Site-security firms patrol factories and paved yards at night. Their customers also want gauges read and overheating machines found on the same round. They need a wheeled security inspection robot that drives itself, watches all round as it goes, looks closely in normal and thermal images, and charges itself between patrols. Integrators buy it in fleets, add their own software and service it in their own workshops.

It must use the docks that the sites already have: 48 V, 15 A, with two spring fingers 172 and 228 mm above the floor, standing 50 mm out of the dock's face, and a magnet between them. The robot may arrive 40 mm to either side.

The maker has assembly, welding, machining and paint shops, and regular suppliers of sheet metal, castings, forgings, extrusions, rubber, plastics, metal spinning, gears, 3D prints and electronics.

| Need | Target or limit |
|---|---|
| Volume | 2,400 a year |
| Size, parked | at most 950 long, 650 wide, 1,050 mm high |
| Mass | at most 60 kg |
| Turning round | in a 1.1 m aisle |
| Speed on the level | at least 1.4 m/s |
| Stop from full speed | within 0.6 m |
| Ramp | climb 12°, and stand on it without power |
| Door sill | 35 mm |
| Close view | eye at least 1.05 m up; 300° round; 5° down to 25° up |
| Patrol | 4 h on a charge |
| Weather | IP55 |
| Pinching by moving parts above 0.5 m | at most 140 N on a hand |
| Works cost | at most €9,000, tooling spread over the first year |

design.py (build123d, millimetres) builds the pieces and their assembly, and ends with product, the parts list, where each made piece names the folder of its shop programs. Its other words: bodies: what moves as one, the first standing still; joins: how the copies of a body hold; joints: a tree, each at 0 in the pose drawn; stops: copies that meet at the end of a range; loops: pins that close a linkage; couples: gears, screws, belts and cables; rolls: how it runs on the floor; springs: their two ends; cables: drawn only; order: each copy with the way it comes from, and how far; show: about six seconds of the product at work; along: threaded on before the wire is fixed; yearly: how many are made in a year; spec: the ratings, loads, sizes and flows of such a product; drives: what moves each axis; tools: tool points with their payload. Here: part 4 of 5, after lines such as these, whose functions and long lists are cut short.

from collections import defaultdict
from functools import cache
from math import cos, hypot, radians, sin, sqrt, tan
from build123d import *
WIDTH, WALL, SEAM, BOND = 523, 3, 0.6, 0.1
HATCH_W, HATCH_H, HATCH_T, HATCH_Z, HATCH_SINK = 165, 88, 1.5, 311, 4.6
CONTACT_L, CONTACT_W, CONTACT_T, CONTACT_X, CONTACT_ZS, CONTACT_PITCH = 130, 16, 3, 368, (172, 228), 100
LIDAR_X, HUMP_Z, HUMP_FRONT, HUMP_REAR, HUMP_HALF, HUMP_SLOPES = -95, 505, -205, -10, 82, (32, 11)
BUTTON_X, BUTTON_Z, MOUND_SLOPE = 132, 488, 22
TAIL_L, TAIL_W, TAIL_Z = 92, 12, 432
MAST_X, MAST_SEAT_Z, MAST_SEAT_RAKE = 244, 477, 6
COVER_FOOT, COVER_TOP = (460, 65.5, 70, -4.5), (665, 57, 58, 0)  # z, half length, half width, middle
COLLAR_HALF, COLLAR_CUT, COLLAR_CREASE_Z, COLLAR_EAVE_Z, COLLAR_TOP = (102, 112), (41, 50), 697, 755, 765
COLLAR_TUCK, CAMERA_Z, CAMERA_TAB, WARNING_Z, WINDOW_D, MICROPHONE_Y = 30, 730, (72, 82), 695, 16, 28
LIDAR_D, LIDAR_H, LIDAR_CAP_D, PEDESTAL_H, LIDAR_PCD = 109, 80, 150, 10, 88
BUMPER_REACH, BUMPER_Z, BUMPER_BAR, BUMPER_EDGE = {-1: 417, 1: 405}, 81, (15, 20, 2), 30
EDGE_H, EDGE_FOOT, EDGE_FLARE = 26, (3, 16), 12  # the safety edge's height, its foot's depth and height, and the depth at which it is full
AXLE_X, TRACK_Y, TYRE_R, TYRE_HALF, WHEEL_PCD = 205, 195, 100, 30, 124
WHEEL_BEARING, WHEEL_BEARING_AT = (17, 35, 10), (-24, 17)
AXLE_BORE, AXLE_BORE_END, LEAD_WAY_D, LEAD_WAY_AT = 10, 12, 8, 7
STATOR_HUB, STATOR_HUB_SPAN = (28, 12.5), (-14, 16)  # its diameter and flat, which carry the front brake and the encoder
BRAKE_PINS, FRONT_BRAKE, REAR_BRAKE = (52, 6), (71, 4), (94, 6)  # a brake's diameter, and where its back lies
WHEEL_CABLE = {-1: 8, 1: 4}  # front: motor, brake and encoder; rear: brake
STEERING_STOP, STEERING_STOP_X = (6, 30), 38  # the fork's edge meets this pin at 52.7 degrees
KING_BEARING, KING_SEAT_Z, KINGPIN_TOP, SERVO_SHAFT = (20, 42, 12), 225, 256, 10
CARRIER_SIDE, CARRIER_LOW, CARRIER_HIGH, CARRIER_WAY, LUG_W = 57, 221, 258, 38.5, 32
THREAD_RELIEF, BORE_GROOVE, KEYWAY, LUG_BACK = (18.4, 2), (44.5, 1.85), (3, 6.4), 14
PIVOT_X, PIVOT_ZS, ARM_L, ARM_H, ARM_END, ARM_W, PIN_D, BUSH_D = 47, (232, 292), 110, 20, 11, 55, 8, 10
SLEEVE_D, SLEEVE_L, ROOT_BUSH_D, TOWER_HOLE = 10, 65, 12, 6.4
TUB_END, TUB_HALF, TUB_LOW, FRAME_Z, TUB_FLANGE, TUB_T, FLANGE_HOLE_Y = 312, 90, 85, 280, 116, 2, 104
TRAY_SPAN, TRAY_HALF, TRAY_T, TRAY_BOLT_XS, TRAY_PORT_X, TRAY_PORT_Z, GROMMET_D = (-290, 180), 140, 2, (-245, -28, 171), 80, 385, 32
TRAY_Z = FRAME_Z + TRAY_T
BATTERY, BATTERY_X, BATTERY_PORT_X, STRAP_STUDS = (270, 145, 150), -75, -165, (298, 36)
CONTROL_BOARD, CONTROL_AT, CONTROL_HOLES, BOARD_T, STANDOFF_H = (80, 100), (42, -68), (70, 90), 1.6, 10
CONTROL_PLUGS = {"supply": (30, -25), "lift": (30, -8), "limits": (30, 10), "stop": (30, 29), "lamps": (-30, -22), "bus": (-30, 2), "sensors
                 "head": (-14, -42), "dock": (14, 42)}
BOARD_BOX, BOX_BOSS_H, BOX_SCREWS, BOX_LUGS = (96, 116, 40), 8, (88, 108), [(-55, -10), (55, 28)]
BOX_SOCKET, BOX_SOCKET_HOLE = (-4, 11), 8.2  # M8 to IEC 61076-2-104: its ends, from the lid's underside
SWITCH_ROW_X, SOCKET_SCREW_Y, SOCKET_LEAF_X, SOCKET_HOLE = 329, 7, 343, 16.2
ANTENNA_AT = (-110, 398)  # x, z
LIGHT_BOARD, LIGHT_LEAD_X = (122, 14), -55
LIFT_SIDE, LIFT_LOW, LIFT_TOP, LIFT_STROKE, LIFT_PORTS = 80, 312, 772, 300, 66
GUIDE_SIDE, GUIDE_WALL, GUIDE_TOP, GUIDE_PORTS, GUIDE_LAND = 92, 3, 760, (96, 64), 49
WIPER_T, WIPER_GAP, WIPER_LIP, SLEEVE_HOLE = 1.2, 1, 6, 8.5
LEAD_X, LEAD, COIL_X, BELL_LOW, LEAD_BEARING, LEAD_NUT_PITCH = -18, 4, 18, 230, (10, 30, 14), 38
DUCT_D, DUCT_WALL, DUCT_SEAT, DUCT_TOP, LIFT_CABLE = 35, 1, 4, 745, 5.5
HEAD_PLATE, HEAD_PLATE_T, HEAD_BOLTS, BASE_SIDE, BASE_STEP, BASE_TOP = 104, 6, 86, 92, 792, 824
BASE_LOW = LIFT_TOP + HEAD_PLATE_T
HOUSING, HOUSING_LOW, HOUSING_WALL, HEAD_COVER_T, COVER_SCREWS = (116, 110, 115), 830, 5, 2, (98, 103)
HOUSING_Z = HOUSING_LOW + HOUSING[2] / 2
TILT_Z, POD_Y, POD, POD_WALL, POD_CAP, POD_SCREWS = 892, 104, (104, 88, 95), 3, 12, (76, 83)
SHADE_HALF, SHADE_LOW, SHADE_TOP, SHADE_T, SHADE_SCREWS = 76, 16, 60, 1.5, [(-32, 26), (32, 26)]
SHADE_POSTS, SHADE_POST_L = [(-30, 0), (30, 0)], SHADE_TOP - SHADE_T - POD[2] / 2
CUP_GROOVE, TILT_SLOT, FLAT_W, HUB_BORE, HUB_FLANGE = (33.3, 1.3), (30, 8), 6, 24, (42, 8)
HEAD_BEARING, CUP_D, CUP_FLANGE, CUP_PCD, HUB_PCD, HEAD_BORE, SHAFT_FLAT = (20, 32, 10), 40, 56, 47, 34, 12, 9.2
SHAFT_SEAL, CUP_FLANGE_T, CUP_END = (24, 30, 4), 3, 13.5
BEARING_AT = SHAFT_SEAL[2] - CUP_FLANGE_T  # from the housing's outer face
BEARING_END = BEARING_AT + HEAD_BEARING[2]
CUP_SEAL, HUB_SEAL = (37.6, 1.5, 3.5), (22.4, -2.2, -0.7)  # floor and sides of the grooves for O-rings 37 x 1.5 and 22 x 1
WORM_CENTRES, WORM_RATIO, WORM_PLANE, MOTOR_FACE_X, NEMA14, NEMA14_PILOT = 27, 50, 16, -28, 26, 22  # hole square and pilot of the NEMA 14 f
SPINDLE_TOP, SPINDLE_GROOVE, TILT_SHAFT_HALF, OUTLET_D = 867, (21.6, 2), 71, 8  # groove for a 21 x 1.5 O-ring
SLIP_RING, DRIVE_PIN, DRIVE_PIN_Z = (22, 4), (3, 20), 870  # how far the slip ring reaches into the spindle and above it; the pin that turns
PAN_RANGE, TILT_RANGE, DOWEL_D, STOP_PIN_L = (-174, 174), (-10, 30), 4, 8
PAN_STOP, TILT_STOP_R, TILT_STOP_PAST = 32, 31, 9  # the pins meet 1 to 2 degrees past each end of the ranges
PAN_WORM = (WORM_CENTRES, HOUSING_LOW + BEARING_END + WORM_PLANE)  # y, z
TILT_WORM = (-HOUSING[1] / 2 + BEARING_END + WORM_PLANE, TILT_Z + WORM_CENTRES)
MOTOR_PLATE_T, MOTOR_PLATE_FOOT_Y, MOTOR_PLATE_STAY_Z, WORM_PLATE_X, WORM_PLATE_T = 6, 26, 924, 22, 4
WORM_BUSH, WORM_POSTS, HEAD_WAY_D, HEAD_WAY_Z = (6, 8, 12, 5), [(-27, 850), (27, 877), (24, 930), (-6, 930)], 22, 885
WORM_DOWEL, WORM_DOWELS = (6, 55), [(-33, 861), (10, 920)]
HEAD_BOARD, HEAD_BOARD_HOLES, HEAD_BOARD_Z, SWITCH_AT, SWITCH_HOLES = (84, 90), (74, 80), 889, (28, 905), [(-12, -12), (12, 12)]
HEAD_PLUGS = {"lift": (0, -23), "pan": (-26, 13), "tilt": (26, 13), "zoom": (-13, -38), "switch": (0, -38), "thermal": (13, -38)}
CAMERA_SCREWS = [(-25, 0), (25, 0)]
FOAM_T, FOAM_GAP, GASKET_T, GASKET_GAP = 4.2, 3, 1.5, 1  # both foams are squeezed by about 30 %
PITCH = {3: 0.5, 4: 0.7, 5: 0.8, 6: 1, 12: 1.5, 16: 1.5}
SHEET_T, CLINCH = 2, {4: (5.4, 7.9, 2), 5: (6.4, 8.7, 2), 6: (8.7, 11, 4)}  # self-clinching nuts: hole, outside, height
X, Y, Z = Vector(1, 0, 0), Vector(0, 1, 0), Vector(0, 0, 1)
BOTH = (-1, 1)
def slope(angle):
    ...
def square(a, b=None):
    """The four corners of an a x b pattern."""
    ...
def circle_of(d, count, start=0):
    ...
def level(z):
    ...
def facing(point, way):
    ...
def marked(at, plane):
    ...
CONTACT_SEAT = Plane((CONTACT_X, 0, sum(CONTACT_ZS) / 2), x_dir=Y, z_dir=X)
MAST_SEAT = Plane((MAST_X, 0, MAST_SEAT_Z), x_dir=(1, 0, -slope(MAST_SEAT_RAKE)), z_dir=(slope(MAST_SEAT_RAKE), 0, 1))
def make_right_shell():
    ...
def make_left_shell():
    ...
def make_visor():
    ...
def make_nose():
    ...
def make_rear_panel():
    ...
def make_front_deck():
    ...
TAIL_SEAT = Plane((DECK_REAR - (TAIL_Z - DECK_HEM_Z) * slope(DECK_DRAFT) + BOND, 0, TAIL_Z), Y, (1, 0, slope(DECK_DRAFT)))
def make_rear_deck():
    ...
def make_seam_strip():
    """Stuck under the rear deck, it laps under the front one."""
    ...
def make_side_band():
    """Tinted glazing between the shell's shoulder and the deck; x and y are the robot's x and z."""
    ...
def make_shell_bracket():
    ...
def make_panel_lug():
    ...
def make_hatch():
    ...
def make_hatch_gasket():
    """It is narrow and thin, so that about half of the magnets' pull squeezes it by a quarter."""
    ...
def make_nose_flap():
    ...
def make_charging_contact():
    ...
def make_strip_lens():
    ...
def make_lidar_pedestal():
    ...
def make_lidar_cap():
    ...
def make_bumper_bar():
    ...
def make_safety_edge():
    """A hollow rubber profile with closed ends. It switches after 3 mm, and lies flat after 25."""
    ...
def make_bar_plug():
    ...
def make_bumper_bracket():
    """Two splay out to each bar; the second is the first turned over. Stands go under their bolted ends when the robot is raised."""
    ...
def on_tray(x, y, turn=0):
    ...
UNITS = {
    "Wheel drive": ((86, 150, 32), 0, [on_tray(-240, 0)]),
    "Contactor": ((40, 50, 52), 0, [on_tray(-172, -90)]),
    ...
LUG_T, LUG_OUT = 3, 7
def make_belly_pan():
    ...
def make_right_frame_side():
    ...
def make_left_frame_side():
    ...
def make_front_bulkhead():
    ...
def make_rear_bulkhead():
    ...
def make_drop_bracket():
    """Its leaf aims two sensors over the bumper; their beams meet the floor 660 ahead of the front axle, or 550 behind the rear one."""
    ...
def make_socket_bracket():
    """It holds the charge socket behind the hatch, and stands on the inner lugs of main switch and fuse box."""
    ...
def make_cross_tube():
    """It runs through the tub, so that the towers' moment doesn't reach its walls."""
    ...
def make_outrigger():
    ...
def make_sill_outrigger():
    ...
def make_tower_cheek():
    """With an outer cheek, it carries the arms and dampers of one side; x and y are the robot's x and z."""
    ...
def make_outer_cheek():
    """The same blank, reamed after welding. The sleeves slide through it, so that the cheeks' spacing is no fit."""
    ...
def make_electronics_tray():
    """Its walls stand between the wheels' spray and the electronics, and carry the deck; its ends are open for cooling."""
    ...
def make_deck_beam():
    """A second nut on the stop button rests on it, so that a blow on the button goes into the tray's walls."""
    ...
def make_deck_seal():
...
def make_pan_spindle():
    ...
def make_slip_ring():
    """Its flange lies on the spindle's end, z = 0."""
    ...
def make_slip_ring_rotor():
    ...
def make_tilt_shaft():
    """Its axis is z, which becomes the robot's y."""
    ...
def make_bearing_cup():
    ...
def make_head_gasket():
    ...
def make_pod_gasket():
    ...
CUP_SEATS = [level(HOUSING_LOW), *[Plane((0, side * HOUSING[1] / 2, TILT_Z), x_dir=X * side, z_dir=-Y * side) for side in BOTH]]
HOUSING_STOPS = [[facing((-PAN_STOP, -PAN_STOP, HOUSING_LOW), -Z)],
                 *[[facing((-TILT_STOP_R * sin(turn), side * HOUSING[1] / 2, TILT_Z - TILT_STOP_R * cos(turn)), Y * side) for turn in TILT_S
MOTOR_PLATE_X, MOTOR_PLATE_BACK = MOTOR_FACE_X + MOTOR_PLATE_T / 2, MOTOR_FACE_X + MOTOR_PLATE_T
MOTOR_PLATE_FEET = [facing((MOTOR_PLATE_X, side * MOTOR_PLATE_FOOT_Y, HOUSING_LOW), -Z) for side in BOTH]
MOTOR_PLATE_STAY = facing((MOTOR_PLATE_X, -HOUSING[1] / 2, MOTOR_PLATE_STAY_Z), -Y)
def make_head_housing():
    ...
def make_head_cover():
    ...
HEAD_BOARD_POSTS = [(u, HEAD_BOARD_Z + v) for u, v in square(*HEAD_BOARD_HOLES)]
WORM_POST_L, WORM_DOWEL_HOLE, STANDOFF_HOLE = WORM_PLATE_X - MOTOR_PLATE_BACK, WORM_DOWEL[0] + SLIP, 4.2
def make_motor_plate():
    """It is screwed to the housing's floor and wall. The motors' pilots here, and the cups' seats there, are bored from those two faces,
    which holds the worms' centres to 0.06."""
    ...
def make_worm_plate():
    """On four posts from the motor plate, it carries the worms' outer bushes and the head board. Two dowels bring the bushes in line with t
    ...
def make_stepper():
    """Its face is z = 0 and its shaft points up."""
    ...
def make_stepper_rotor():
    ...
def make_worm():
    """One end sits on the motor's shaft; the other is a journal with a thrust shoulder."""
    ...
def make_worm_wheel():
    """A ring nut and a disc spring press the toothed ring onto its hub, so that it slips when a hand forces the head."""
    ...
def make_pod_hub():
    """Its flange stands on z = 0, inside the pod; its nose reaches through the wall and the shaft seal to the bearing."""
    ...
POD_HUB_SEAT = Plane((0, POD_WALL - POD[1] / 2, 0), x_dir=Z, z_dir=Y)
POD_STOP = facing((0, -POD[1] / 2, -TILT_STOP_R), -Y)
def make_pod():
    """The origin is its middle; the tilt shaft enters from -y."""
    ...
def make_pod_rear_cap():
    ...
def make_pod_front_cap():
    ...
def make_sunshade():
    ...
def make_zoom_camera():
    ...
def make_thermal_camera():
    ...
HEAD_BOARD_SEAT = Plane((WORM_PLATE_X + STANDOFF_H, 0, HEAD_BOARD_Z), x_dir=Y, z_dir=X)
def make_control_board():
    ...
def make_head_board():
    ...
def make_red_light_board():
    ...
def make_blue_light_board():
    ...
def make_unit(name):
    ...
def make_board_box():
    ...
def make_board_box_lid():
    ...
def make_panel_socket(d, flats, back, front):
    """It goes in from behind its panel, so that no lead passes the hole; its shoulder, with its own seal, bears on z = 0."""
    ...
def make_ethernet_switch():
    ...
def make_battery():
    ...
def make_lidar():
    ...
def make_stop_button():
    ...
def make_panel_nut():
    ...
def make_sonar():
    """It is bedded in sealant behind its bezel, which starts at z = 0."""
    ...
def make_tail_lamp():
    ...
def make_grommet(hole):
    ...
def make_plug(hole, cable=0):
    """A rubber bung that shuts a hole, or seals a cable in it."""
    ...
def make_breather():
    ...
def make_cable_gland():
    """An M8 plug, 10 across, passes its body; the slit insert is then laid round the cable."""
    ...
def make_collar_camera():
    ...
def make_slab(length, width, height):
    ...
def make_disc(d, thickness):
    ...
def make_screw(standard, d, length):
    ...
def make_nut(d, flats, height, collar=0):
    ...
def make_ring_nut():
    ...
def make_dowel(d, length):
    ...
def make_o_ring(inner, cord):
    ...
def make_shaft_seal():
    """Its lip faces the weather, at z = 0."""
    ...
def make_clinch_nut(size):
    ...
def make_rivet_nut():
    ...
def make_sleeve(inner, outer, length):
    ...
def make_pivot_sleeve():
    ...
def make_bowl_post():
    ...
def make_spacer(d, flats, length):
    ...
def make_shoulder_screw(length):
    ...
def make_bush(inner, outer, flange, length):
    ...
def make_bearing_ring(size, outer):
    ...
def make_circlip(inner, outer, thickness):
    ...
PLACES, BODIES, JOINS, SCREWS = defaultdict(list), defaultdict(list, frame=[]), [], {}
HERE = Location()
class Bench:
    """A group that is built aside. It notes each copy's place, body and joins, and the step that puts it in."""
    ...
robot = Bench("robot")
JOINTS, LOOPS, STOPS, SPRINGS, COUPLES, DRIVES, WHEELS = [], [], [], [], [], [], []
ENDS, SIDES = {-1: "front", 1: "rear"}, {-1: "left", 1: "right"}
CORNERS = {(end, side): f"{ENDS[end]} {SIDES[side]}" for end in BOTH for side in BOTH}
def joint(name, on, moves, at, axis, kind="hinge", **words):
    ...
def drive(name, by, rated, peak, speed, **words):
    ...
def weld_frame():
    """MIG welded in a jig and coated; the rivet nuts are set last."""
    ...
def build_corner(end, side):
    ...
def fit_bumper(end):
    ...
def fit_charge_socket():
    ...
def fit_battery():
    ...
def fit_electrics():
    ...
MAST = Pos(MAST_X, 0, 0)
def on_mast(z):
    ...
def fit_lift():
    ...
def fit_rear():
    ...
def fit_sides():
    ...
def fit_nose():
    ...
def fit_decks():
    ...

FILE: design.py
def fit_collar():
    """With the four top screws out and the leads unplugged, the cap, or collar and cover together, slide up the raised lift."""
    robot.put("Mast gasket", MAST_SEAT.location * Pos(COVER_FOOT[3], 0, BOND), Z, 320, glue="Rear deck-1")
    skirt = Bench("collar bowl", MAST)
    bowl = skirt.put("Collar bowl")
    skirt.put("Warning lens", [Rot(0, 0, turn) for turn in (0, 180)], Z, glue=bowl)
    skirt.put("Floor seal", level(COVER_TOP[0] + WALL), Z, glue=bowl)
    skirt.put("Collar seal", HERE, Z, glue=bowl)
    bench = Bench("collar", MAST)
    plate = bench.put("Collar plate")
    bench.clinch(plate, {4: CAMERA_THREADS})
    bench.put("Clinch stud", marked(BOWL_POSTS, -level(GUIDE_TOP + SHEET_T)), Z, 16, press=plate)
    for seat in CAMERA_SEATS:
        bench.put("Collar camera", seat, seat.z_dir, 20)
        bench.screws("Button", 4, 8, CAMERA_LUGS, seat.offset(LUG_T))
    for side in BOTH:
        bench.put("Red light board", Plane((0, side * CAMERA_TAB[1], WARNING_Z), -X * side, Y * side), Y * side, 20, glue=plate)
    bench.put("Bowl post", marked(BOWL_POSTS, level(GUIDE_TOP - BOWL_POST_L)), -Z, 20)
    bench.take(skirt, -Z)
    bench.screws("Button", 4, 12, BOWL_POSTS, -level(COVER_TOP[0]))
    bench.put("Mast cover", HERE, -Z, glue=bowl)
    robot.take(bench, Z, 320)
    bench = Bench("collar cap", MAST)
    cap = bench.put("Collar cap")
    for seat in CAMERA_SEATS:
        wall = COLLAR_HALF[abs(seat.z_dir.Y) > 0.5] - 3
        bench.put("Collar window", facing(seat.z_dir * wall + Z * CAMERA_Z, seat.z_dir), seat.z_dir, 20, glue=cap)
    bench.put("Microphone", facing((6 - COLLAR_HALF[0], MICROPHONE_Y, CAMERA_Z), -X), -X, 20, glue=cap)
    robot.take(bench, Z)
    robot.put("Wiper sleeve", marked(square(*GUIDE_PORTS), on_mast(GUIDE_TOP + SHEET_T)), Z, 20)
    robot.put("Wiper", on_mast(COLLAR_TOP), Z, 20)
    robot.put("Wiper retainer", on_mast(COLLAR_TOP + WIPER_GAP), Z, 20)
    robot.screws("Button", 5, 20, square(*GUIDE_PORTS), on_mast(COLLAR_TOP + WIPER_GAP + 1.5))


def close_pod(bench, case, end, piece, window=None):
    mouth = Plane((end * POD[0] / 2, 0, 0), Y, X * end)
    seat = mouth.offset(GASKET_GAP)
    bench.put("Pod gasket", mouth, X * end, 30, glue=case)
    cap = Bench(f"{bench.name} {piece.lower()}", bench.origin * seat.location, "pods")
    moulding = cap.put(piece)
    if window:
        cap.put(window, level(POD_CAP - 4.5), -Z, 20, glue=moulding)
    bench.take(cap, X * end, 30)
    bench.screws("Button", 3, 20, square(*POD_SCREWS), seat.offset(POD_CAP))


def fit_head():
    robot.put("Head plate", on_mast(LIFT_TOP), Z, 20, "lift")  # both its joint faces get liquid gasket, which isn't drawn
    robot.screws("Countersunk", 5, 16, square(LIFT_PORTS), on_mast(BASE_LOW), "lift")
    bench = Bench("head base", MAST, "lift")
    base = bench.put("Head base")
    bench.put("Blind plug", SIDE_OUTLET, -Y, 12, press=base)
    bench.put("Stop pin", Pos(PAN_STOP, PAN_STOP, BASE_TOP - WALL), Z, 12, press=base)
    shaft = Bench("pan spindle", MAST, "lift")
    spindle = shaft.put("Pan spindle")
    shaft.put("Spindle O-ring", level(BASE_TOP - WALL / 2), Z, snap=spindle)
    bench.take(shaft, -Z)
    bench.screws("Countersunk", 3, 8, HUB_SCREWS, level(BASE_TOP))
    robot.take(bench, Z, 20)
    robot.screws("Cap", 6, 20, square(HEAD_BOLTS), on_mast(BASE_STEP), "lift")

    bench = Bench("head", MAST, "head")
    housing = bench.put("Head housing")
    for k, seat in enumerate(CUP_SEATS):
        holder = Bench(f"bearing cup {k + 1}", MAST * seat.location, "head")
        cup = holder.put("Bearing cup")
        holder.bearing("Head bearing", level(BEARING_AT), Z, cup, "pods" if k else "lift")
        holder.put("Bore circlip 32", level(BEARING_END + 0.05), Z, 20, snap=cup)
        holder.put("Shaft seal", level(-CUP_FLANGE_T), -Z, 12, press=cup)
        holder.put("Cup O-ring", level(sum(CUP_SEAL[1:]) / 2), Z, 20, snap=cup)
        bench.take(holder, -seat.z_dir, 30)
        bench.screws("Countersunk", 3, 8, [(u, -v) for u, v in CUP_SCREWS], -seat.offset(-CUP_FLANGE_T))
    for spots, sunk in zip(HOUSING_STOPS, (3, 4, 4)):
        bench.put("Stop pin", [spot.offset(-sunk) for spot in spots], spots[0].z_dir, 12, press=housing)
    module, worms = Bench("head motors", MAST, "head"), {}
    module.put("Worm dowel", marked(WORM_DOWELS, Plane.YZ.offset(MOTOR_FACE_X)), X, 12, press=module.put("Motor plate"))
    faces = {axis: Plane((MOTOR_FACE_X, *at), Y, X) for axis, at in (("pan", PAN_WORM), ("tilt", TILT_WORM))}
    for axis, face in faces.items():
        motor = module.unit([("Stepper", face, None), ("Stepper rotor", face, f"{axis} worm")], -X, 60)
        module.screws("Button", 3, 10, square(NEMA14), face.offset(MOTOR_PLATE_T))
        worms[axis] = module.put("Worm", face, X, 30, f"{axis} worm", glue=motor[1])  # retaining compound; the flat takes the torque
        drive(axis, motor, 1.5, 2.2, 45 if axis == "pan" else 30)
    seat = Plane((MOTOR_FACE_X, *SWITCH_AT), Z, -X)
    module.put("Ethernet switch", seat, -X)
    module.screws("Button", 3, 8, SWITCH_HOLES, seat.offset(LUG_T))
    bench.take(module, -X)
    for spots in (MOTOR_PLATE_FEET, [MOTOR_PLATE_STAY]):
        bench.screws("Countersunk", 3, 10, spots)
    robot.take(bench, Z, 60)

    bench.steps, grub = robot.steps, Plane.YZ.offset(SHAFT_FLAT + 6)
    for axis, seat, body, clear in (("pan", level(HOUSING_LOW + BEARING_END), "lift", 28), ("tilt", Plane((0, TILT_WORM[0] - WORM_PLANE, TILT_Z), X, Y), "pods", 3)):
        wheel = bench.put("Worm wheel", seat, body=body)
        bench.steps[-1]["path"] = [seat.z_dir * clear, X * 90]
        COUPLES.append({"follows": f"{axis} worm", "drive": axis, "ratio": WORM_RATIO, "between": [worms[axis], wheel], "unit": True})
    # The lift cable's M8 plug, 10 across, is drawn up through the spindle, mated with the slip ring's lead, and let down into the base
    capsule, _ = bench.unit([("Slip ring", level(SPINDLE_TOP), "lift"), ("Slip ring rotor", level(SPINDLE_TOP), None)], None, 0)
    bench.steps[-1]["path"] = [Z * (SLIP_RING[0] + 2), X * 90]
    JOINS.append([capsule, spindle, "glue"])  # with sealant, which shuts the head off from the mast's air
    bench.put("Tilt shaft", Plane((0, 0, TILT_Z), X, Y), Y, 150, "pods")
    bench.screws("Set", 4, 6, [(0, SPINDLE_FLAT_Z)], grub, "lift")
    bench.screws("Set", 4, 6, [(TILT_FLAT_YS[0], TILT_Z)], grub, "pods")
    for side, camera, window in ((-1, "Zoom camera", "Pod window"), (1, "Thermal camera", "Thermal window")):
        pod, turn = Bench(f"{SIDES[side]} pod", MAST * Pos(0, side * POD_Y, TILT_Z), "pods"), Rot(0, 0, 90 - 90 * side)
        case = pod.put("Pod", turn)
        pod.put("Stop pin", turn * POD_STOP.offset(-STOP_PIN_L / 2).location, -Y * side, 12, press=case)
        seat = Plane((0, side * POD_HUB_SEAT.origin.Y, 0), Z * side, Y * side)
        boss = Bench(f"{SIDES[side]} pod hub", pod.origin * seat.location, "pods")
        boss.put("Hub O-ring", level(sum(HUB_SEAL[1:]) / 2), -Z, 14, snap=boss.put("Pod hub"))
        pod.take(boss)
        pod.steps[-1]["path"] = [Y * side * 10, X * 90]
        pod.screws("Countersunk", 3, 8, HUB_SCREWS, -seat.offset(-POD_WALL))
        pod.put(camera, HERE, -X, 120)
        pod.screws("Button", 4, 10, CAMERA_SCREWS, -level(-POD[2] / 2))
        close_pod(pod, case, -1, "Pod front cap", window)
        pod.put("Shade post", marked(SHADE_POSTS, level(POD[2] / 2)), Z, 12)
        pod.put("Sunshade", HERE, Z)
        pod.screws("Button", 3, 6, SHADE_POSTS, level(SHADE_TOP))
        for way in BOTH:
            pod.screws("Button", 3, 6, [facing((u, way * (POD[1] / 2 + SHADE_T), v), Y * way) for u, v in SHADE_SCREWS])
        bench.take(pod, Y * side, 30)
        bench.screws("Set", 4, 6, [(side * TILT_FLAT_YS[2], TILT_Z)], grub, "pods")
        pod.steps = bench.steps
        close_pod(pod, case, 1, "Pod rear cap")
    bench.put("Worm post", marked(WORM_POSTS, Plane.YZ.offset(MOTOR_PLATE_BACK)), X, 100)
    bridge, inside = Bench("worm plate", MAST, "head"), Plane.YZ.offset(WORM_PLATE_X)
    plate = bridge.put("Worm plate")
    bridge.put("Standoff", marked(HEAD_BOARD_POSTS, inside), -X, 20, press=plate)
    bridge.put("Drive pin", facing((WORM_PLATE_X + WORM_PLATE_T, 0, DRIVE_PIN_Z), -X), -X, 12, press=plate)
    bridge.put("Worm bush", [-spot for spot in marked([PAN_WORM, TILT_WORM], inside)], -X, 12, press=plate)
    bridge.put("Home sensor", [-spot for spot in marked([(0, SPINDLE_FLAT_Z), (TILT_FLAT_YS[0], TILT_Z)], inside)], -X, 12, glue=plate)  # each sees its wheel's set screw at 0
    bench.take(bridge, X)
    bench.screws("Button", 3, 10, WORM_POSTS, inside.offset(WORM_PLATE_T))
    bench.put("Head board", HEAD_BOARD_SEAT, X, 40)
    bench.screws("Button", 3, 6, square(*HEAD_BOARD_HOLES), HEAD_BOARD_SEAT.offset(BOARD_T))
    for end in BOTH:
        seat = Plane((end * HOUSING[0] / 2, 0, HOUSING_Z), Y, X * end)
        bench.put("Head gasket", seat, X * end, 30, glue=housing)
        bench.put("Cover ring", marked(square(*COVER_SCREWS), seat), X * end, 10)
        bench.put("Head cover", seat.offset(GASKET_GAP), X * end, 30)
        bench.screws("Button", 3, 8, square(*COVER_SCREWS), seat.offset(GASKET_GAP + HEAD_COVER_T))
    joint("pan", "lift", "head", bench.point((0, 0, HOUSING_LOW)), Z, range=PAN_RANGE)
    joint("tilt", "head", "pods", bench.point((0, 0, TILT_Z)), Y, range=TILT_RANGE)
    for axis, face in faces.items():
        joint(f"{axis} worm", "head", f"{axis} worm", bench.point(face.origin), X)


weld_frame()
for corner in CORNERS:
    build_corner(*corner)
for which in BOTH:
    fit_bumper(which)
fit_electrics()
fit_charge_socket()
fit_lift()
fit_battery()
fit_rear()
fit_sides()
fit_nose()
fit_decks()
fit_collar()
fit_head()


# ---- Harness
CABLES = []


def cable(d, *route, finish="black rubber"):
    """A cable along corner points, bent at 3.4 diameters. A body's name in the route fixes what follows to that body."""
    body, corners = "frame", []
    for item in route:
        if isinstance(item, str):
            body = item
        else:
            corners.append((body, Vector(item)))
    ways = [(b[1] - a[1]).normalized() for a, b in zip(corners, corners[1:])]
    through = [[*corners[0], ways[0]]]
    for (body, at), before, after in zip(corners[1:], ways, ways[1:]):
        reach = 3.4 * d * slope(before.get_angle(after) / 2)
        through += [[body, at - before * reach, before], [body, at + after * reach, after]] if reach > 0.01 else [[body, at, after]]
    CABLES.append({"d": d, "finish": finish, "through": [*through, [*corners[-1], ways[-1]]]})


def socket(unit, u=0, v=0, copy=0):
    """A point on top of a unit, or on the control board."""
    return (PLACES[unit][copy] * Pos(u, v, UNITS[unit][0][2] if unit in UNITS else BOARD_T)).position


def outlet(unit, v=0, w=0, copy=0):
    """A point on the upper side of a unit that hangs on a wall."""
    length, _, height = UNITS[unit][0]
    return (PLACES[unit][copy] * Pos(length / 2, v, height / 2 + w)).position


def rise(at, z):
    return at, (at.X, at.Y, z)


def hop(d, start, end, z, *plan, finish="black rubber"):
    cable(d, *rise(start, z), *[(x, y, z) for x, y in plan], *rise(end, z)[::-1], finish=finish)


def light_lead(piece, copy, back):
    return [(PLACES[piece][copy] * Pos(LIGHT_LEAD_X, 0, z)).position for z in (-back, 0)]


RED, BLUE, POLES = "red rubber", "blue rubber", {-1: "black rubber", 1: "red rubber"}


def plug(name):
    """The mouth of a socket on the control board's box."""
    return (on_tray(*CONTROL_AT) * Pos(*CONTROL_PLUGS[name], BOARD_BOX[2] + BOX_SOCKET[1])).position


def over_tail(y, z, low):
    """Past the mast at height z, and down behind the rear bulkhead's flange."""
    return [(180, y, z), (346, y, z), (346, y, low)]


def wire_supply():
    for side, converter in ((-1, "Converter 24 V"), (1, "Converter 12 V")):
        pole, loop = BATTERY_PORT_X + 5 * side, -270 + 5 * side  # the loop lets the battery down 250 before its plug is pulled
        cable(7, (pole, 0, TUB_LOW + BATTERY[2]), (pole, 0, 259), (loop, 45, 259), (loop, 45, 150), (loop, -45, 150), (loop, -45, 256), (pole, 0, 256), (pole, 0, 346),
              *rise(socket("Main fuse", 7 + 5 * side, -26), 346)[::-1], finish=POLES[side])
        hop(4, socket("Fuse box", 6, 7 + 7 * side), socket(converter, 20, -10 * side), 366, (310, 66 * side), (180, 66 * side), finish=RED)
        hop(4, socket("Main fuse", 12, 2 + 4 * side), socket(converter, 10, -10 * side), 342, (-150, 50), (-20, 50 * side))
        z = CONTACT_ZS[side > 0]
        cable(4, (327, side * 15, 235), (327, side * CONTACT_PITCH / 2, 235), *[(327, side * CONTACT_PITCH / 2, z)] * (side < 0),
              (CONTACT_X + CONTACT_T - 16, side * CONTACT_PITCH / 2, z), finish=POLES[side])
    hop(7, socket("Main fuse", 12, -12), socket("Main switch", 0, -16), 400, (-150, 30), (180, -60), finish=RED)
    hop(7, socket("Main switch", 0, 4), socket("Fuse box", 0, -18), 350, finish=RED)
    hop(6, socket("Fuse box", -6, 0), socket("Contactor", 10, -12), 394, (305, 75), (180, 75), (-150, -30), finish=RED)
    hop(4, socket("Fuse box", -6, 10), socket("Contactor", 10, 4), 386, (305, 80), (180, 80), (-150, -40), finish=RED)
    hop(6, socket("Contactor", -10, -12), socket("Wheel drive", 10, -30), 358, finish=RED)
    hop(6, socket("Main fuse", -12, 8), socket("Wheel drive", 10, 30), 345)
    hop(4, socket("Contactor", -10, 4), outlet("Steering junction", -24, 6), 372, (-150, -30), (-20, 30), finish=RED)
    hop(4, socket("Main fuse", -12, -12), outlet("Steering junction", -24, -6), 376, (-150, 45), (-20, 45))
    cable(4, *rise(socket("Fuse box", 0, 20), 340), *over_tail(84, 340, 266)[1:], *rise(outlet("Charge relay", -10), 266)[::-1], finish=RED)
    cable(4, *rise(socket("Main fuse", -8, -28), 384), *over_tail(-84, 384, 266), *rise(outlet("Charge relay", 10), 266)[::-1])
    cable(3, *rise(plug("dock"), 380), *over_tail(-90, 380, 271), *rise(outlet("Charge relay"), 271)[::-1])  # its signal contact
    cable(2.5, socket("Charge relay"), (CONTACT_X - 6, 0, 235), (CONTACT_X - 6, 0, CONTACT_SEAT.origin.Z + 4))  # the dock switch, in series with its coil
    hop(4, socket("Converter 24 V", -15, -5), plug("supply"), 364, finish=RED)
    hop(4, socket("Converter 24 V", 0, 18), socket("Safety relay", 0, -15), 346, finish=RED)
    hop(4, socket("Converter 12 V", -15, -5), socket("Router", 11, -25), 328, finish=RED)
    hop(4, socket("Converter 12 V", -15, -22), socket("Computer", 50, 56), 352, finish=RED)
    hop(2.5, socket("Converter 12 V", 22, 22), Vector(TRAY_BOLT_XS[-1], FLANGE_HOLE_Y + 6, TRAY_Z), 324, finish="green rubber")  # ground to the frame
    cable(4, *rise(socket("Converter 12 V", -15, 12), 426), (LIDAR_X + 60, 8, 426), (LIDAR_X, 8, 426), (LIDAR_X, 8, HUMP_Z + PEDESTAL_H), finish=RED)
    for name, at in CONTROL_PLUGS.items():  # the pigtails' slack isn't drawn
        cable(4, plug(name) - Z * (BOX_SOCKET[1] - BOX_SOCKET[0]), socket("Control board", *at))


def wire_service():
    """The branch that works with the main switch open: hand charging and towing."""
    terminal = lambda y: [(SOCKET_LEAF_X - 40, y, HATCH_Z), (SOCKET_LEAF_X - SHEET_T - 10, y, HATCH_Z)]
    hop(4, socket("Main fuse", 12, 20), socket("Main switch", 6, -6), 404, (-150, 38), (180, -68), (300, -68), finish=RED)
    cable(4, *rise(socket("Main switch", 0, 16), 342), (SOCKET_LEAF_X - 40, -3, 342), *terminal(-3), finish=RED)
    cable(4, *rise(socket("Main fuse", -12, 24), 404), (-150, 44, 404), (180, 68, 404), (SOCKET_LEAF_X - 40, 68, 404), (SOCKET_LEAF_X - 40, 3, 404), *terminal(3))
    hop(4, socket("Main switch", -6, -6), outlet("Brake converter", 16), 378, (305, -62), (180, -62), (-150, -50), finish=RED)
    hop(4, socket("Main fuse", -12, -2), outlet("Brake converter"), 378)
    hop(4, outlet("Brake converter", -16), socket("Wheel drive", -20, -15), 378, finish=RED)


def wire_stop():
    hop(3, socket("Safety relay", -25, -15), socket("Contactor", 10, 18), 364, (-160, -20))
    hop(3, socket("Safety relay", -25, 0), socket("Wheel drive", 25, 0), 364)
    hop(4, socket("Safety relay", -12, -18), plug("stop"), 364)
    cable(4, socket("Safety relay", BUTTON_X - 128), (BUTTON_X, 0, BUTTON_Z - 42))
    for end in BOTH:
        gap, edge = end * (TUB_END + 6), end * (BUMPER_REACH[end] - BUMPER_EDGE)
        lane = [(-20, 20, 372), (-200, 20, 372), (-300, 92, 372)] if end < 0 else [(180, 92, 372)]
        cable(3, *rise(socket("Safety relay", end * 25, 15), 372), *lane, (end * 330, 92, 372), (end * 346, 92, 300), (end * 346, 92, 255),
              (gap, 92, 200), (gap, 92, 88), (edge - end * 40, 92, 88), (edge - end * 20, 92, 93), (edge + end * (EDGE_FLARE - 1), 92, 93))


def wire_corners():
    for k, ((end, side), name) in enumerate(CORNERS.items()):
        at = lambda x, y, z: Vector(end * x, side * y, z)
        carrier, fork = f"{name} carrier", f"{name} fork"

        def through_port(start, u, w, out, *lane):
            """Up from a socket, along a lane, and through the tray's grommet, where the cable is tied, to out."""
            return [*rise(start, TRAY_PORT_Z + w), *[at(x, y, TRAY_PORT_Z + w) for x, y in (*lane, (TRAY_PORT_X + u, lane[-1][1]), (TRAY_PORT_X + u, out))]]
        past_leg = [(10, 104)] * (end < 0)
        # Servo and wheel cables turn outside the grommet and cross to the carrier in a level span of 90 or more. The suspension's +16 and -14
        # only bow that span, at a radius of 85 or more, and ask 1.7 mm of length from the bends at its ends.
        cable(6, *through_port(outlet("Steering junction", (20, 20, 0, 0)[k], -6 * side), -6, 4, TRACK_Y, *past_leg or [(135, 70)]),
              carrier, at(AXLE_X, TRACK_Y, TRAY_PORT_Z + 4), at(AXLE_X, TRACK_Y, CARRIER_HIGH + SERVO_H))
        # From carrier to fork the wheel's cable hangs in a bow of 150, of which full lock needs 120
        cable(WHEEL_CABLE[end], *through_port(socket("Wheel drive", 6 if end < 0 else 32, side * 60), 6, 1, 172, (-175 * end, 101 - 5 * end)),
              carrier, at(238, 172, TRAY_PORT_Z + 1), at(238, 172, 274), at(250, 108, 240), fork, at(AXLE_X, 145, 205), at(AXLE_X, 145, 172),
              at(AXLE_X, 98, 143), at(AXLE_X, 98, TYRE_R), at(AXLE_X, TRACK_Y - 2, TYRE_R))
        cable(2.5, fork, at(AXLE_X, TRACK_Y - 2, TYRE_R), at(AXLE_X, TRACK_Y + LEAD_WAY_AT, TYRE_R), at(AXLE_X, TRACK_Y + LEAD_WAY_AT, TYRE_R - 34))  # its cores, each bundle in a braided sleeve; axle and stator don't move against each other
        behind_board, board = light_lead("Red light board" if end < 0 else "Blue light board", side > 0, 11)
        cable(2.5, *through_port(outlet("Lamp junction", (12, 12, 0, 0)[k], 6 * side), -5, -7, 158, *past_leg or [(135, 90)]), at(254, 158, TRAY_PORT_Z - 7),
              at(254, 195, TRAY_PORT_Z - 7), at(250, 195, 302), at(245, 235, 296), (behind_board.X, behind_board.Y, 268), behind_board, board)
        sonar = max(PLACES["Sonar"], key=lambda place: place.position.dot(Vector(end, side)))
        cable(3, *through_port(outlet("Sensor junction", 35 * end, 6 * side), 2, -8, 153, (30, 96)), at(290, 153, TRAY_PORT_Z - 8), at(314, 172, TRAY_PORT_Z - 8),
              at(314, 172, 236), *[(sonar * Pos(0, 0, z)).position for z in (-42, -26)])
        if end < 0:
            cable(3, *through_port(socket("Router", 32, 26 * side), 1, 10, 185, *past_leg), at(45, 185, ANTENNA_AT[1]),
                  *[(PLACES["Antenna"][side > 0] * Pos(x, 0, 2)).position for x in (65, 45)])


def wire_sensors():
    hop(4, plug("bus"), socket("Computer", 50, -56), 364)
    hop(3, socket("Computer", -50, -50), socket("Wheel drive", 25, -15), 348)
    hop(3, socket("Computer", 50, 46), outlet("Steering junction", -12), 368)
    hop(4, plug("sensors"), outlet("Sensor junction", -7, 6), 372)
    hop(4, plug("lamps"), outlet("Lamp junction", 24, 6), 372)
    hop(3, outlet("Sensor junction", 7, 6), socket("Inertial unit"), 368)
    hop(4, socket("Router", -18, 24), socket("Computer", 35, 47), 350, finish=BLUE)
    cable(5, *rise(socket("Router", -18, 8), 420), (LIDAR_X, 0, 420), (LIDAR_X, 0, HUMP_Z + PEDESTAL_H), finish=BLUE)
    cable(3, *rise(socket("Computer", -50, 50), 356), (-330, 0, 356), (-347, 0, 300), (-347, 0, 272), *rise(outlet("Speaker"), 254)[::-1])
    for k, side in enumerate(BOTH):
        hop(2.5, outlet("Lamp junction", -12, 6 * side), socket("Night lamp", copy=k), 366, (-20, -45), (-200, -45))
        fore, aft = outlet("Drop sensor", copy=1 - k), outlet("Drop sensor", copy=2 + k)
        cable(3, *rise(outlet("Sensor junction", -21, 6 * side), 368), (-20, 36, 368), (-330, side * 18, 368), (-347, side * 18, 300), (-347, side * 18, 260), (-347, fore.Y, 184), fore)
        cable(3, *rise(outlet("Sensor junction", 21, 6 * side), 368), *over_tail(side * 78, 368, 175), (346, aft.Y, 149), aft)
    cable(3, *rise(outlet("Sensor junction", 7, -6), 376), *over_tail(-95, 376, 195), *rise(outlet("Climate sensor"), 195)[::-1])
    cable(2.5, *rise(outlet("Lamp junction", 24, -6), 415), (180, -70, 415), (320, -70, 415), (320, 0, TAIL_Z - 2), TAIL_SEAT.origin)


def by_mast(x, y, z):
    return Vector(MAST_X + x, y, z)


def wire_mast():
    at, wall = by_mast, -GUIDE_SIDE / 2 - 2.5
    cable(4, *rise(plug("lift"), 360), at(*FOOT_WAYS[1], 360), at(*FOOT_WAYS[1], 135), at(FOOT_WAYS[1][0], -21, 135))
    cable(4, *rise(plug("limits"), 360), (170, -45, 360))
    for z in (320, 592):
        cable(2.5, (170, -45, 360), at(wall, -18, 360), at(wall, -18, z))
    for k, side in enumerate(BOTH):
        behind_board, board = light_lead("Red light board", 2 + k, 14)
        cable(2.5, *rise(outlet("Lamp junction", -24, 6 * side), 408), (165, -30, 408), at(wall, side * 11, 408), at(wall, side * 11, 680), at(-64, side * 24, 692),
              at(-64, side * 52, WARNING_Z), *[at(40, side * 56, WARNING_Z)] * (board.X > MAST_X), behind_board, board)
    # Each collar camera has a cable of its own, up the guide's front and round it under the collar plate
    rounds = [[(-79, -2)], [(-64, 58), (62, 58), (79, 32), (79, 0)], [(-64, -58), (-40, -90), (0, -90)], [(-64, 58), (-40, 90), (0, 90)]]
    for k, (y, plan) in enumerate(zip((-2, 2, -6, 6), rounds)):
        cable(4, *rise(socket("Router", -32, 24 - 16 * k), 414), (165, 30 + y, 414), at(wall, y, 414), at(wall, y, 705), *[at(*p, 705) for p in plan],
              at(*plan[-1], CAMERA_Z - 11), finish=BLUE)
    cable(2, at(6 - COLLAR_HALF[0], MICROPHONE_Y, CAMERA_Z), at(-82, MICROPHONE_Y, CAMERA_Z), at(-82, 12, CAMERA_Z))

    # The lift cable has one M8 plug at each end. Below, a Y-lead parts it into power and CAN, and Ethernet; above, the slip ring's lead goes on from it.
    parting = Vector(170, FOOT_WAYS[2][1], 360)
    cable(4, *rise(plug("head"), parting.Z), (90, 40, parting.Z), parting, finish=RED)
    cable(3, *rise(socket("Router", -18, -24), parting.Z), parting, finish=BLUE)
    cable(LIFT_CABLE, parting, at(*FOOT_WAYS[2], parting.Z), at(*FOOT_WAYS[2], 238), at(*FOOT_WAYS[0], 238), at(*FOOT_WAYS[0], 292))
    lower, pitch, radius = CABLES.pop()["through"], 22, 12.5
    coil = [["lift", at(COIL_X + u, v, 340 + k * pitch / 4), Vector(-v, u, pitch / 6.28).normalized()] for k, (u, v) in enumerate(circle_of(2 * radius, 4) * 19)][:-1]
    cable(LIFT_CABLE, "lift", at(0, 0, BASE_TOP - 9), at(0, 0, SPINDLE_TOP - SLIP_RING[0]))
    CABLES[-1]["through"][:0] = lower + coil


def wire_head():
    at, front, back = by_mast, -52, 55

    def from_board(name, y, z):
        """From a socket of the head board, over to the way through its middle."""
        u, v = HEAD_PLUGS[name]
        return "head", at(HEAD_BOARD_SEAT.origin.X + BOARD_T, u, HEAD_BOARD_Z + v), at(back, u, HEAD_BOARD_Z + v), at(back, y, z)

    def from_switch(port, y, z):
        height = SWITCH_AT[1] + 7 * port - 10.5
        return "head", at(MOTOR_FACE_X - 10, SWITCH_AT[0], height), at(front, SWITCH_AT[0], height), at(front, y, z)
    for start, finish in ((from_board("lift", 0, 887), RED), (from_switch(0, 0, 879.5), BLUE)):  # the slip ring's own leads
        cable(2.5, *start, *[at(30, 0, 887), at(14, 0, 879.5)] * (finish == RED), at(0, 0, 879.5), at(0, 0, SPINDLE_TOP + SLIP_RING[1] - 0.1), finish=finish)
    cable(2, *from_board("switch", -5, 878), *from_switch(1, -5, 878)[:0:-1], finish=RED)
    for side, camera in ((-1, "zoom"), (1, "thermal")):
        for start, x, finish in ((from_board(camera, side * 3, TILT_Z), 2, RED), (from_switch(2 + (side > 0), side * 3, TILT_Z), -2, BLUE)):
            cable(3, *start, "pods", at(x, side * 3, TILT_Z), at(x, side * (POD_Y - 23), TILT_Z), finish=finish)
    for k, (axis, y, corner) in enumerate((("pan", 4, (11, 873)), ("tilt", -8, (-12, 903)))):
        cable(2.5, *from_board(axis, y, 880), at(-44, y, 880), at(-44, *corner))
        past_wheel, side = ([(-20, 866), (-20, SPINDLE_FLAT_Z)], -Y) if axis == "pan" else ([(-18, 872), (TILT_FLAT_YS[0], 872)], -Z)
        cable(2, *from_board(axis, y, 885), *[at(WORM_PLATE_X - 2, *p) for p in ((y, 885), *past_wheel)], PLACES["Home sensor"][k].position - X * 2 + side * 4)


wire_supply()
wire_service()
wire_stop()
wire_corners()
wire_sensors()
wire_mast()
wire_head()


def copies(name, piece):
    return [place * piece for place in PLACES[name]]


if __name__ == "__main__":
    assembly = Compound(children=[
        *copies("Belly pan", make_belly_pan()),  # Belly pan
        *copies("Clinch nut M6", make_clinch_nut(6)),  # Clinch nut M6
        *copies("Left frame side", make_left_frame_side()),  # Left frame side
        *copies("Clinch nut M5", make_clinch_nut(5)),  # Clinch nut M5
        *copies("Right frame side", make_right_frame_side()),  # Right frame side
        *copies("Front bulkhead", make_front_bulkhead()),  # Front bulkhead
        *copies("Clinch nut M4", make_clinch_nut(4)),  # Clinch nut M4
        *copies("Rear bulkhead", make_rear_bulkhead()),  # Rear bulkhead
        *copies("Cross tube", make_cross_tube()),  # Cross tube
        *copies("Sill outrigger", make_sill_outrigger()),  # Sill outrigger

        *copies("Outrigger", make_outrigger()),  # Outrigger
        *copies("Tower cheek", make_tower_cheek()),  # Tower cheek
        *copies("Outer cheek", make_outer_cheek()),  # Outer cheek
        *copies("Rivet nut", make_rivet_nut()),  # Rivet nut
        *copies("Carrier", make_carrier()),  # Carrier
        *copies("Bush", make_bush(PIN_D, BUSH_D, 15, 10)),  # Bush
        *copies("Root bush", make_bush(SLEEVE_D, ROOT_BUSH_D, 18, 10)),  # Root bush
        *copies("Steering stop", make_dowel(*STEERING_STOP)),  # Steering stop
        *copies("Kingpin bearing outer ring", make_bearing_ring(KING_BEARING, outer=True)),  # Kingpin bearing outer ring
        *copies("Kingpin bearing inner ring", make_bearing_ring(KING_BEARING, outer=False)),  # Kingpin bearing inner ring
        *copies("Bore circlip 42", make_circlip(37, BORE_GROOVE[0], 1.75)),  # Bore circlip 42
        *copies("Kingpin", make_kingpin()),  # Kingpin
        *copies("Kingpin nut", make_ring_nut()),  # Kingpin nut
        *copies("Steering servo", make_steering_servo()),  # Steering servo
        *copies("Servo output", make_servo_output()),  # Servo output
        *copies("Cap screw M4x12", make_screw("ISO4762", 4, 12)),  # Cap screw M4x12
        *copies("Fork", make_fork()),  # Fork
        *copies("Countersunk screw M5x16", make_screw("ISO10642", 5, 16)),  # Countersunk screw M5x16
        *copies("Wheel drum", make_wheel_drum()),  # Wheel drum
        *copies("Wheel bearing outer ring", make_bearing_ring(WHEEL_BEARING, outer=True)),  # Wheel bearing outer ring
        *copies("Wheel bearing inner ring", make_bearing_ring(WHEEL_BEARING, outer=False)),  # Wheel bearing inner ring
        *copies("Axle", make_axle()),  # Axle
        *copies("Cable seal", make_plug(AXLE_BORE, WHEEL_CABLE[-1])),  # Cable seal
        *copies("Brake cable seal", make_plug(AXLE_BORE, WHEEL_CABLE[1])),  # Brake cable seal
        *copies("Brake magnet", make_brake_magnet(*FRONT_BRAKE, STATOR_HUB)),  # Brake magnet
        *copies("Brake disc", make_brake_disc(FRONT_BRAKE[0])),  # Brake disc
        *copies("Rear brake magnet", make_brake_magnet(*REAR_BRAKE)),  # Rear brake magnet
        *copies("Rear brake disc", make_brake_disc(REAR_BRAKE[0])),  # Rear brake disc
        *copies("Wheel stator", make_wheel_stator()),  # Wheel stator
        *copies("Wheel rotor", make_wheel_rotor()),  # Wheel rotor
        *copies("Encoder reader", make_encoder_reader()),  # Encoder reader
        *copies("Encoder disc", make_encoder_disc()),  # Encoder disc
        *copies("Wheel cover", make_wheel_cover()),  # Wheel cover
        *copies("Button screw M4x12", make_screw("ISO7380", 4, 12)),  # Button screw M4x12
        *copies("Tyre", make_tyre()),  # Tyre
        *copies("Axle sleeve", make_sleeve(17.1, 22, 11)),  # Axle sleeve
        *copies("Axle washer", make_sleeve(17, 30, 3)),  # Axle washer
        *copies("Axle nut", make_nut(16, 24, 14.8, 4.8)),  # Axle nut
        *copies("Suspension arm", make_suspension_arm()),  # Suspension arm
        *copies("Shoulder screw 55", make_shoulder_screw(ARM_W)),  # Shoulder screw 55
        *copies("Lock nut M6", make_nut(6, 10, 5.2, 1.8)),  # Lock nut M6
        *copies("Damper body", make_damper_body()),  # Damper body
        *copies("Damper rod", make_damper_rod()),  # Damper rod
        *copies("Damper spring", make_damper_spring()),  # Damper spring
        *copies("Pivot sleeve", make_pivot_sleeve()),  # Pivot sleeve
        *copies("Cap screw M6x80", make_screw("ISO4762", 6, 80)),  # Cap screw M6x80
        *copies("Blind plug", make_plug(OUTLET_D)),  # Blind plug
        *copies("Bumper bracket", make_bumper_bracket()),  # Bumper bracket
        *copies("Bumper bar", make_bumper_bar()),  # Bumper bar
        *copies("Safety edge", make_safety_edge()),  # Safety edge
        *copies("Bar plug", make_bar_plug()),  # Bar plug
        *copies("Button screw M6x12", make_screw("ISO7380", 6, 12)),  # Button screw M6x12
        *copies("Electronics tray", make_electronics_tray()),  # Electronics tray
        *copies("Standoff", make_sleeve(3, 4.2, STANDOFF_H)),  # Standoff
        *copies("Grommet", make_grommet(GROMMET_D)),  # Grommet
        *copies("Deck seal", make_deck_seal()),  # Deck seal
        *copies("Band spacer", make_spacer(4, 7, 75)),  # Band spacer
        *copies("Board box", make_board_box()),  # Board box
        *copies("Control board", make_control_board()),  # Control board
        *copies("Board box lid", make_board_box_lid()),  # Board box lid
        *copies("Box socket", make_panel_socket(8, 11, *BOX_SOCKET)),  # Box socket
        *copies("Box socket nut", make_nut(8, 10, 3)),  # Box socket nut
        *copies("Button screw M3x6", make_screw("ISO7380", 3, 6)),  # Button screw M3x6
        *copies("Wheel drive", make_unit("Wheel drive")),  # Wheel drive
        *copies("Button screw M4x8", make_screw("ISO7380", 4, 8)),  # Button screw M4x8
        *copies("Contactor", make_unit("Contactor")),  # Contactor
        *copies("Fuse box", make_unit("Fuse box")),  # Fuse box
        *copies("Computer", make_unit("Computer")),  # Computer
        *copies("Router", make_unit("Router")),  # Router
        *copies("Inertial unit", make_unit("Inertial unit")),  # Inertial unit
        *copies("Converter 24 V", make_unit("Converter 24 V")),  # Converter 24 V
        *copies("Converter 12 V", make_unit("Converter 12 V")),  # Converter 12 V
        *copies("Brake converter", make_unit("Brake converter")),  # Brake converter
        *copies("Safety relay", make_unit("Safety relay")),  # Safety relay
        *copies("Main fuse", make_unit("Main fuse")),  # Main fuse
        *copies("Charge relay", make_unit("Charge relay")),  # Charge relay
        *copies("Steering junction", make_unit("Steering junction")),  # Steering junction
        *copies("Lamp junction", make_unit("Lamp junction")),  # Lamp junction
        *copies("Sensor junction", make_unit("Sensor junction")),  # Sensor junction
        *copies("Deck beam", make_deck_beam()),  # Deck beam
        *copies("Button screw M5x8", make_screw("ISO7380", 5, 8)),  # Button screw M5x8
        *copies("Lidar leg", make_lidar_leg()),  # Lidar leg
        *copies("Night lamp", make_unit("Night lamp")),  # Night lamp
        *copies("Drop bracket", make_drop_bracket()),  # Drop bracket
        *copies("Drop sensor", make_unit("Drop sensor")),  # Drop sensor
        *copies("Speaker", make_unit("Speaker")),  # Speaker
        *copies("Main switch", make_unit("Main switch")),  # Main switch
        *copies("Climate sensor", make_unit("Climate sensor")),  # Climate sensor
        *copies("Socket bracket", make_socket_bracket()),  # Socket bracket
        *copies("Charge socket", make_panel_socket(16, 19, -10, 12)),  # Charge socket
        *copies("Charge socket nut", make_nut(16, 19, 3)),  # Charge socket nut
        *copies("Lift tube", make_lift_tube()),  # Lift tube
        *copies("Guide pad", make_guide_pad()),  # Guide pad
        *copies("Set screw M5x6", make_screw("ISO4026", 5, 6)),  # Set screw M5x6
        *copies("Nut plate", make_nut_plate()),  # Nut plate
        *copies("Cap screw M5x16", make_screw("ISO4762", 5, 16)),  # Cap screw M5x16
        *copies("Lift magnet", make_disc(8, 3)),  # Lift magnet
        *copies("Lead screw", make_lead_screw()),  # Lead screw
        *copies("Lead nut", make_lead_nut()),  # Lead nut
        *copies("Cap screw M5x12", make_screw("ISO4762", 5, 12)),  # Cap screw M5x12
        *copies("Guide tube", make_guide_tube()),  # Guide tube
        *copies("Reed switch", make_slab(28, 8, 5)),  # Reed switch
        *copies("Deck rest", make_deck_rest()),  # Deck rest
        *copies("Mast foot", make_mast_foot()),  # Mast foot
        *copies("Cap screw M5x20", make_screw("ISO4762", 5, 20)),  # Cap screw M5x20
        *copies("Cable duct", make_cable_duct()),  # Cable duct
        *copies("Cable gland", make_cable_gland()),  # Cable gland
        *copies("Breather", make_breather()),  # Breather
        *copies("Lift bell", make_lift_bell()),  # Lift bell
        *copies("Lift bearing outer ring", make_bearing_ring(LEAD_BEARING, outer=True)),  # Lift bearing outer ring
        *copies("Lift bearing inner ring", make_bearing_ring(LEAD_BEARING, outer=False)),  # Lift bearing inner ring
        *copies("Coupling", make_coupling()),  # Coupling
        *copies("Lift motor", make_lift_motor()),  # Lift motor
        *copies("Lift motor output", make_lift_motor_output()),  # Lift motor output
        *copies("Cap screw M4x60", make_screw("ISO4762", 4, 60)),  # Cap screw M4x60
        *copies("Cap screw M6x16", make_screw("ISO4762", 6, 16)),  # Cap screw M6x16
        *copies("Battery lid", make_battery_lid()),  # Battery lid
        *copies("Clinch stud", make_disc(4, 12)),  # Clinch stud
        *copies("Battery", make_battery()),  # Battery
        *copies("Battery strap", make_battery_strap()),  # Battery strap
        *copies("Battery pad", make_battery_pad()),  # Battery pad
        *copies("Lock nut M4", make_nut(4, 7, 3.2, 1.8)),  # Lock nut M4
        *copies("Rear panel", make_rear_panel()),  # Rear panel
        *copies("Shell bracket", make_shell_bracket()),  # Shell bracket
        *copies("Panel lug", make_panel_lug()),  # Panel lug
        *copies("Sonar", make_sonar()),  # Sonar
        *copies("Charging contact", make_charging_contact()),  # Charging contact
        *copies("Countersunk screw M4x16", make_screw("ISO10642", 4, 16)),  # Countersunk screw M4x16
        *copies("Contact sleeve", make_sleeve(4.3, 6, WALL)),  # Contact sleeve
        *copies("Washer M4", make_sleeve(4.3, 9, 0.8)),  # Washer M4
        *copies("Hatch gasket", make_hatch_gasket()),  # Hatch gasket
        *copies("Magnet", make_disc(10, 3)),  # Magnet
        *copies("Hatch", make_hatch()),  # Hatch
        *copies("Hatch pin", make_disc(4, 10)),  # Hatch pin
        *copies("Dock switch", make_slab(28, 8, 5)),  # Dock switch
        *copies("Button screw M5x10", make_screw("ISO7380", 5, 10)),  # Button screw M5x10
        *copies("Left shell", make_left_shell()),  # Left shell
        *copies("Side band", make_side_band()),  # Side band
        *copies("Antenna", make_slab(90, 18, 4)),  # Antenna
        *copies("Red strip lens", make_strip_lens()),  # Red strip lens
        *copies("Red light board", make_red_light_board()),  # Red light board
        *copies("Blue strip lens", make_strip_lens()),  # Blue strip lens
        *copies("Blue light board", make_blue_light_board()),  # Blue light board
        *copies("Button screw M5x16", make_screw("ISO7380", 5, 16)),  # Button screw M5x16
        *copies("Panel screw", make_screw("TAPPING", 3.5, 13)),  # Panel screw
        *copies("Right shell", make_right_shell()),  # Right shell
        *copies("Nose", make_nose()),  # Nose
        *copies("Nose flap", make_nose_flap()),  # Nose flap
        *copies("Visor", make_visor()),  # Visor
        *copies("Rear deck", make_rear_deck()),  # Rear deck
        *copies("Tail lamp", make_tail_lamp()),  # Tail lamp
        *copies("Seam strip", make_seam_strip()),  # Seam strip
        *copies("Front deck", make_front_deck()),  # Front deck
        *copies("Stop button", make_stop_button()),  # Stop button
        *copies("Panel nut", make_panel_nut()),  # Panel nut
        *copies("Lidar pedestal", make_lidar_pedestal()),  # Lidar pedestal
        *copies("Pedestal dowel", make_dowel(DOWEL_D, 16)),  # Pedestal dowel
        *copies("Lidar", make_lidar()),  # Lidar
        *copies("Countersunk screw M4x20", make_screw("ISO10642", 4, 20)),  # Countersunk screw M4x20
        *copies("Lidar cap", make_lidar_cap()),  # Lidar cap
        *copies("Mast gasket", make_mast_gasket()),  # Mast gasket
        *copies("Collar bowl", make_collar_bowl()),  # Collar bowl
        *copies("Warning lens", make_warning_lens()),  # Warning lens
        *copies("Floor seal", make_floor_seal()),  # Floor seal
        *copies("Collar seal", make_collar_seal()),  # Collar seal
        *copies("Collar plate", make_collar_plate()),  # Collar plate
        *copies("Collar camera", make_collar_camera()),  # Collar camera
        *copies("Bowl post", make_bowl_post()),  # Bowl post
        *copies("Mast cover", make_mast_cover()),  # Mast cover
        *copies("Collar cap", make_collar_cap()),  # Collar cap
        *copies("Collar window", make_disc(WINDOW_D - 0.1, 2)),  # Collar window
        *copies("Microphone", make_disc(9.9, 5)),  # Microphone
        *copies("Wiper sleeve", make_sleeve(5.3, 8, WALL + WIPER_GAP)),  # Wiper sleeve
        *copies("Wiper", make_wiper()),  # Wiper
        *copies("Wiper retainer", make_wiper_retainer()),  # Wiper retainer
        *copies("Button screw M5x20", make_screw("ISO7380", 5, 20)),  # Button screw M5x20
        *copies("Head plate", make_head_plate()),  # Head plate
        *copies("Head base", make_head_base()),  # Head base
        *copies("Pan spindle", make_pan_spindle()),  # Pan spindle
        *copies("Spindle O-ring", make_o_ring(21, 1.5)),  # Spindle O-ring
        *copies("Slip ring", make_slip_ring()),  # Slip ring
        *copies("Slip ring rotor", make_slip_ring_rotor()),  # Slip ring rotor
        *copies("Stop pin", make_dowel(DOWEL_D, STOP_PIN_L)),  # Stop pin
        *copies("Countersunk screw M3x8", make_screw("ISO10642", 3, 8)),  # Countersunk screw M3x8
        *copies("Cap screw M6x20", make_screw("ISO4762", 6, 20)),  # Cap screw M6x20
        *copies("Head housing", make_head_housing()),  # Head housing
        *copies("Bearing cup", make_bearing_cup()),  # Bearing cup
        *copies("Head bearing outer ring", make_bearing_ring(HEAD_BEARING, outer=True)),  # Head bearing outer ring
        *copies("Head bearing inner ring", make_bearing_ring(HEAD_BEARING, outer=False)),  # Head bearing inner ring
        *copies("Bore circlip 32", make_circlip(26, CUP_GROOVE[0], 1.2)),  # Bore circlip 32
        *copies("Shaft seal", make_shaft_seal()),  # Shaft seal
        *copies("Cup O-ring", make_o_ring(37, 1.5)),  # Cup O-ring
        *copies("Motor plate", make_motor_plate()),  # Motor plate
        *copies("Button screw M3x10", make_screw("ISO7380", 3, 10)),  # Button screw M3x10
        *copies("Ethernet switch", make_ethernet_switch()),  # Ethernet switch
        *copies("Stepper", make_stepper()),  # Stepper
        *copies("Stepper rotor", make_stepper_rotor()),  # Stepper rotor
        *copies("Worm", make_worm()),  # Worm
        *copies("Worm wheel", make_worm_wheel()),  # Worm wheel
        *copies("Countersunk screw M3x10", make_screw("ISO10642", 3, 10)),  # Countersunk screw M3x10
        *copies("Tilt shaft", make_tilt_shaft()),  # Tilt shaft
        *copies("Set screw M4x6", make_screw("ISO4026", 4, 6)),  # Set screw M4x6
        *copies("Pod", make_pod()),  # Pod
        *copies("Pod hub", make_pod_hub()),  # Pod hub
        *copies("Hub O-ring", make_o_ring(22, 1)),  # Hub O-ring
        *copies("Zoom camera", make_zoom_camera()),  # Zoom camera
        *copies("Button screw M4x10", make_screw("ISO7380", 4, 10)),  # Button screw M4x10
        *copies("Pod gasket", make_pod_gasket()),  # Pod gasket
        *copies("Pod front cap", make_pod_front_cap()),  # Pod front cap
        *copies("Pod window", make_disc(50, 2)),  # Pod window
        *copies("Button screw M3x20", make_screw("ISO7380", 3, 20)),  # Button screw M3x20
        *copies("Shade post", make_spacer(3, 5.5, SHADE_POST_L)),  # Shade post
        *copies("Sunshade", make_sunshade()),  # Sunshade
        *copies("Pod rear cap", make_pod_rear_cap()),  # Pod rear cap
        *copies("Thermal camera", make_thermal_camera()),  # Thermal camera
        *copies("Thermal window", make_disc(50, 2)),  # Thermal window
        *copies("Worm post", make_spacer(3, 5.5, WORM_POST_L)),  # Worm post
        *copies("Worm plate", make_worm_plate()),  # Worm plate
        *copies("Worm bush", make_bush(*WORM_BUSH)),  # Worm bush
        *copies("Worm dowel", make_dowel(*WORM_DOWEL)),  # Worm dowel
        *copies("Drive pin", make_dowel(*DRIVE_PIN)),  # Drive pin
        *copies("Home sensor", make_slab(8, 8, 4)),  # Home sensor
        *copies("Head board", make_head_board()),  # Head board
        *copies("Head gasket", make_head_gasket()),  # Head gasket
        *copies("Cover ring", make_sleeve(3.1, 6, GASKET_GAP)),  # Cover ring
        *copies("Head cover", make_head_cover()),  # Head cover
        *copies("Button screw M3x8", make_screw("ISO7380", 3, 8)),  # Button screw M3x8
    ])


def made(material, finish, *names):
    return {name: {"folder": name.lower().replace(" ", "_"), "material": material, "finish": finish} for name in names}


def bought(name, finish, material=None, grams=None, **words):
    return {"bought": name, "finish": finish, **({"material": material} if material else {}), **({"grams": grams} if grams else {}), **words}


def thread(d, start, end, male=False, pitch=None):
    return {"male": male, "d": d, "pitch": pitch or PITCH[d], "from": start, "to": end}


def bearing(piece, name):
    return {f"{piece} {which} ring": bought(name, "steel") for which in ("outer", "inner")}


GREY, BLACK, WHITE, ALLOY = "#8b8b86 paint", "#2b2b2d paint", "#f2f1ec paint", "aluminium"
WHEEL_MOTOR = "frameless outer-rotor brushless motor 114 x 32 on a steel hub, 48 V 250 W"
BRAKE = "spring-applied friction brake 71 x 18, 24 V 9 W, 3 N m, rated for emergency stops"
BIG_BRAKE = "spring-applied friction brake 94 x 20, 24 V 16 W, 10 N m, rated for emergency stops"
ENCODER = "optical kit encoder, 1024 lines, 5 V"
SERVO = "flat servo joint actuator 56 x 54, 48 V 80 W, with planetary reducer 40:1, absolute encoder and CAN driver, IP65"
DAMPER = "coil-over damper 110 mm with end buffers, 21 N/mm, adjustable, preloaded 195 N"
LIFT_MOTOR = "DC motor 24 V 40 W with planetary gearbox, 375 rpm, 0.7 N m, and Hall encoder, IP65"
LEAD_SET = "lead screw Tr16x4 with machined end, stop collars and bronze flange nut"
STEPPER = "stepper motor NEMA 14, 24 V 0.8 A, 0.12 N m, with thrust bearing"
WORM_SET = "worm reducer set, module 0.8, 50:1, the wheel on a slip hub set to 3 N m"
CAPSULE = "sealed capsule slip ring 12 x 26 with a driving fork, five 2 A ways and 100 Mbit Ethernet, on a lead with an M8 plug"
SPIN = {f"{name} steering": -46 * end * side for (end, side), name in CORNERS.items()}

product = {
    "name": "Wheeled security inspection robot",
    "yearly": 2400,
    "pieces": {
        **made("ABS", GREY, "Left shell", "Right shell", "Nose", "Rear panel", "Nose flap"),
        **made("ABS", BLACK, "Front deck", "Rear deck"),
        **made("ABS", "black plastic", "Panel lug", "Cable duct"),
        **made("acrylic", "#0c0c0e plastic", "Visor", "Side band"),
        **made("ASA", "#2b2b2d plastic", "Mast cover", "Collar bowl", "Collar cap", "Lidar cap"),
        **made("ASA", "#f2f1ec plastic", "Pod front cap", "Pod rear cap"),
        **made("PC", "#d8141e plastic", "Warning lens"),
        "Red strip lens": {"folder": "strip_lens", "material": "PC", "finish": "#ffc4bc plastic"},
        "Blue strip lens": {"folder": "strip_lens", "material": "PC", "finish": "#9dbcff plastic"},
        **made("acetal (POM)", "white plastic", "Guide pad"),
        **made("foam", "black rubber", "Battery pad", "Hatch gasket", "Mast gasket", "Floor seal", "Head gasket", "Pod gasket"),  # soft closed-cell EPDM
        **made("rubber EPDM", "black rubber", "Wiper"),
        **made("mild steel S235", BLACK, "Belly pan", "Left frame side", "Right frame side", "Front bulkhead", "Rear bulkhead"),
        **made("mild steel S235", BLACK, "Cross tube", "Outrigger", "Sill outrigger", "Tower cheek", "Outer cheek", "Fork", "Bumper bar", "Bumper bracket"),
        **made("mild steel S235", "zinc steel", "Nut plate"),
        **made("steel DC01", GREY, "Hatch"),
        **made("stainless steel 304", BLACK, "Wiper retainer"),
        **made("steel C45", "zinc steel", "Kingpin", "Axle"),
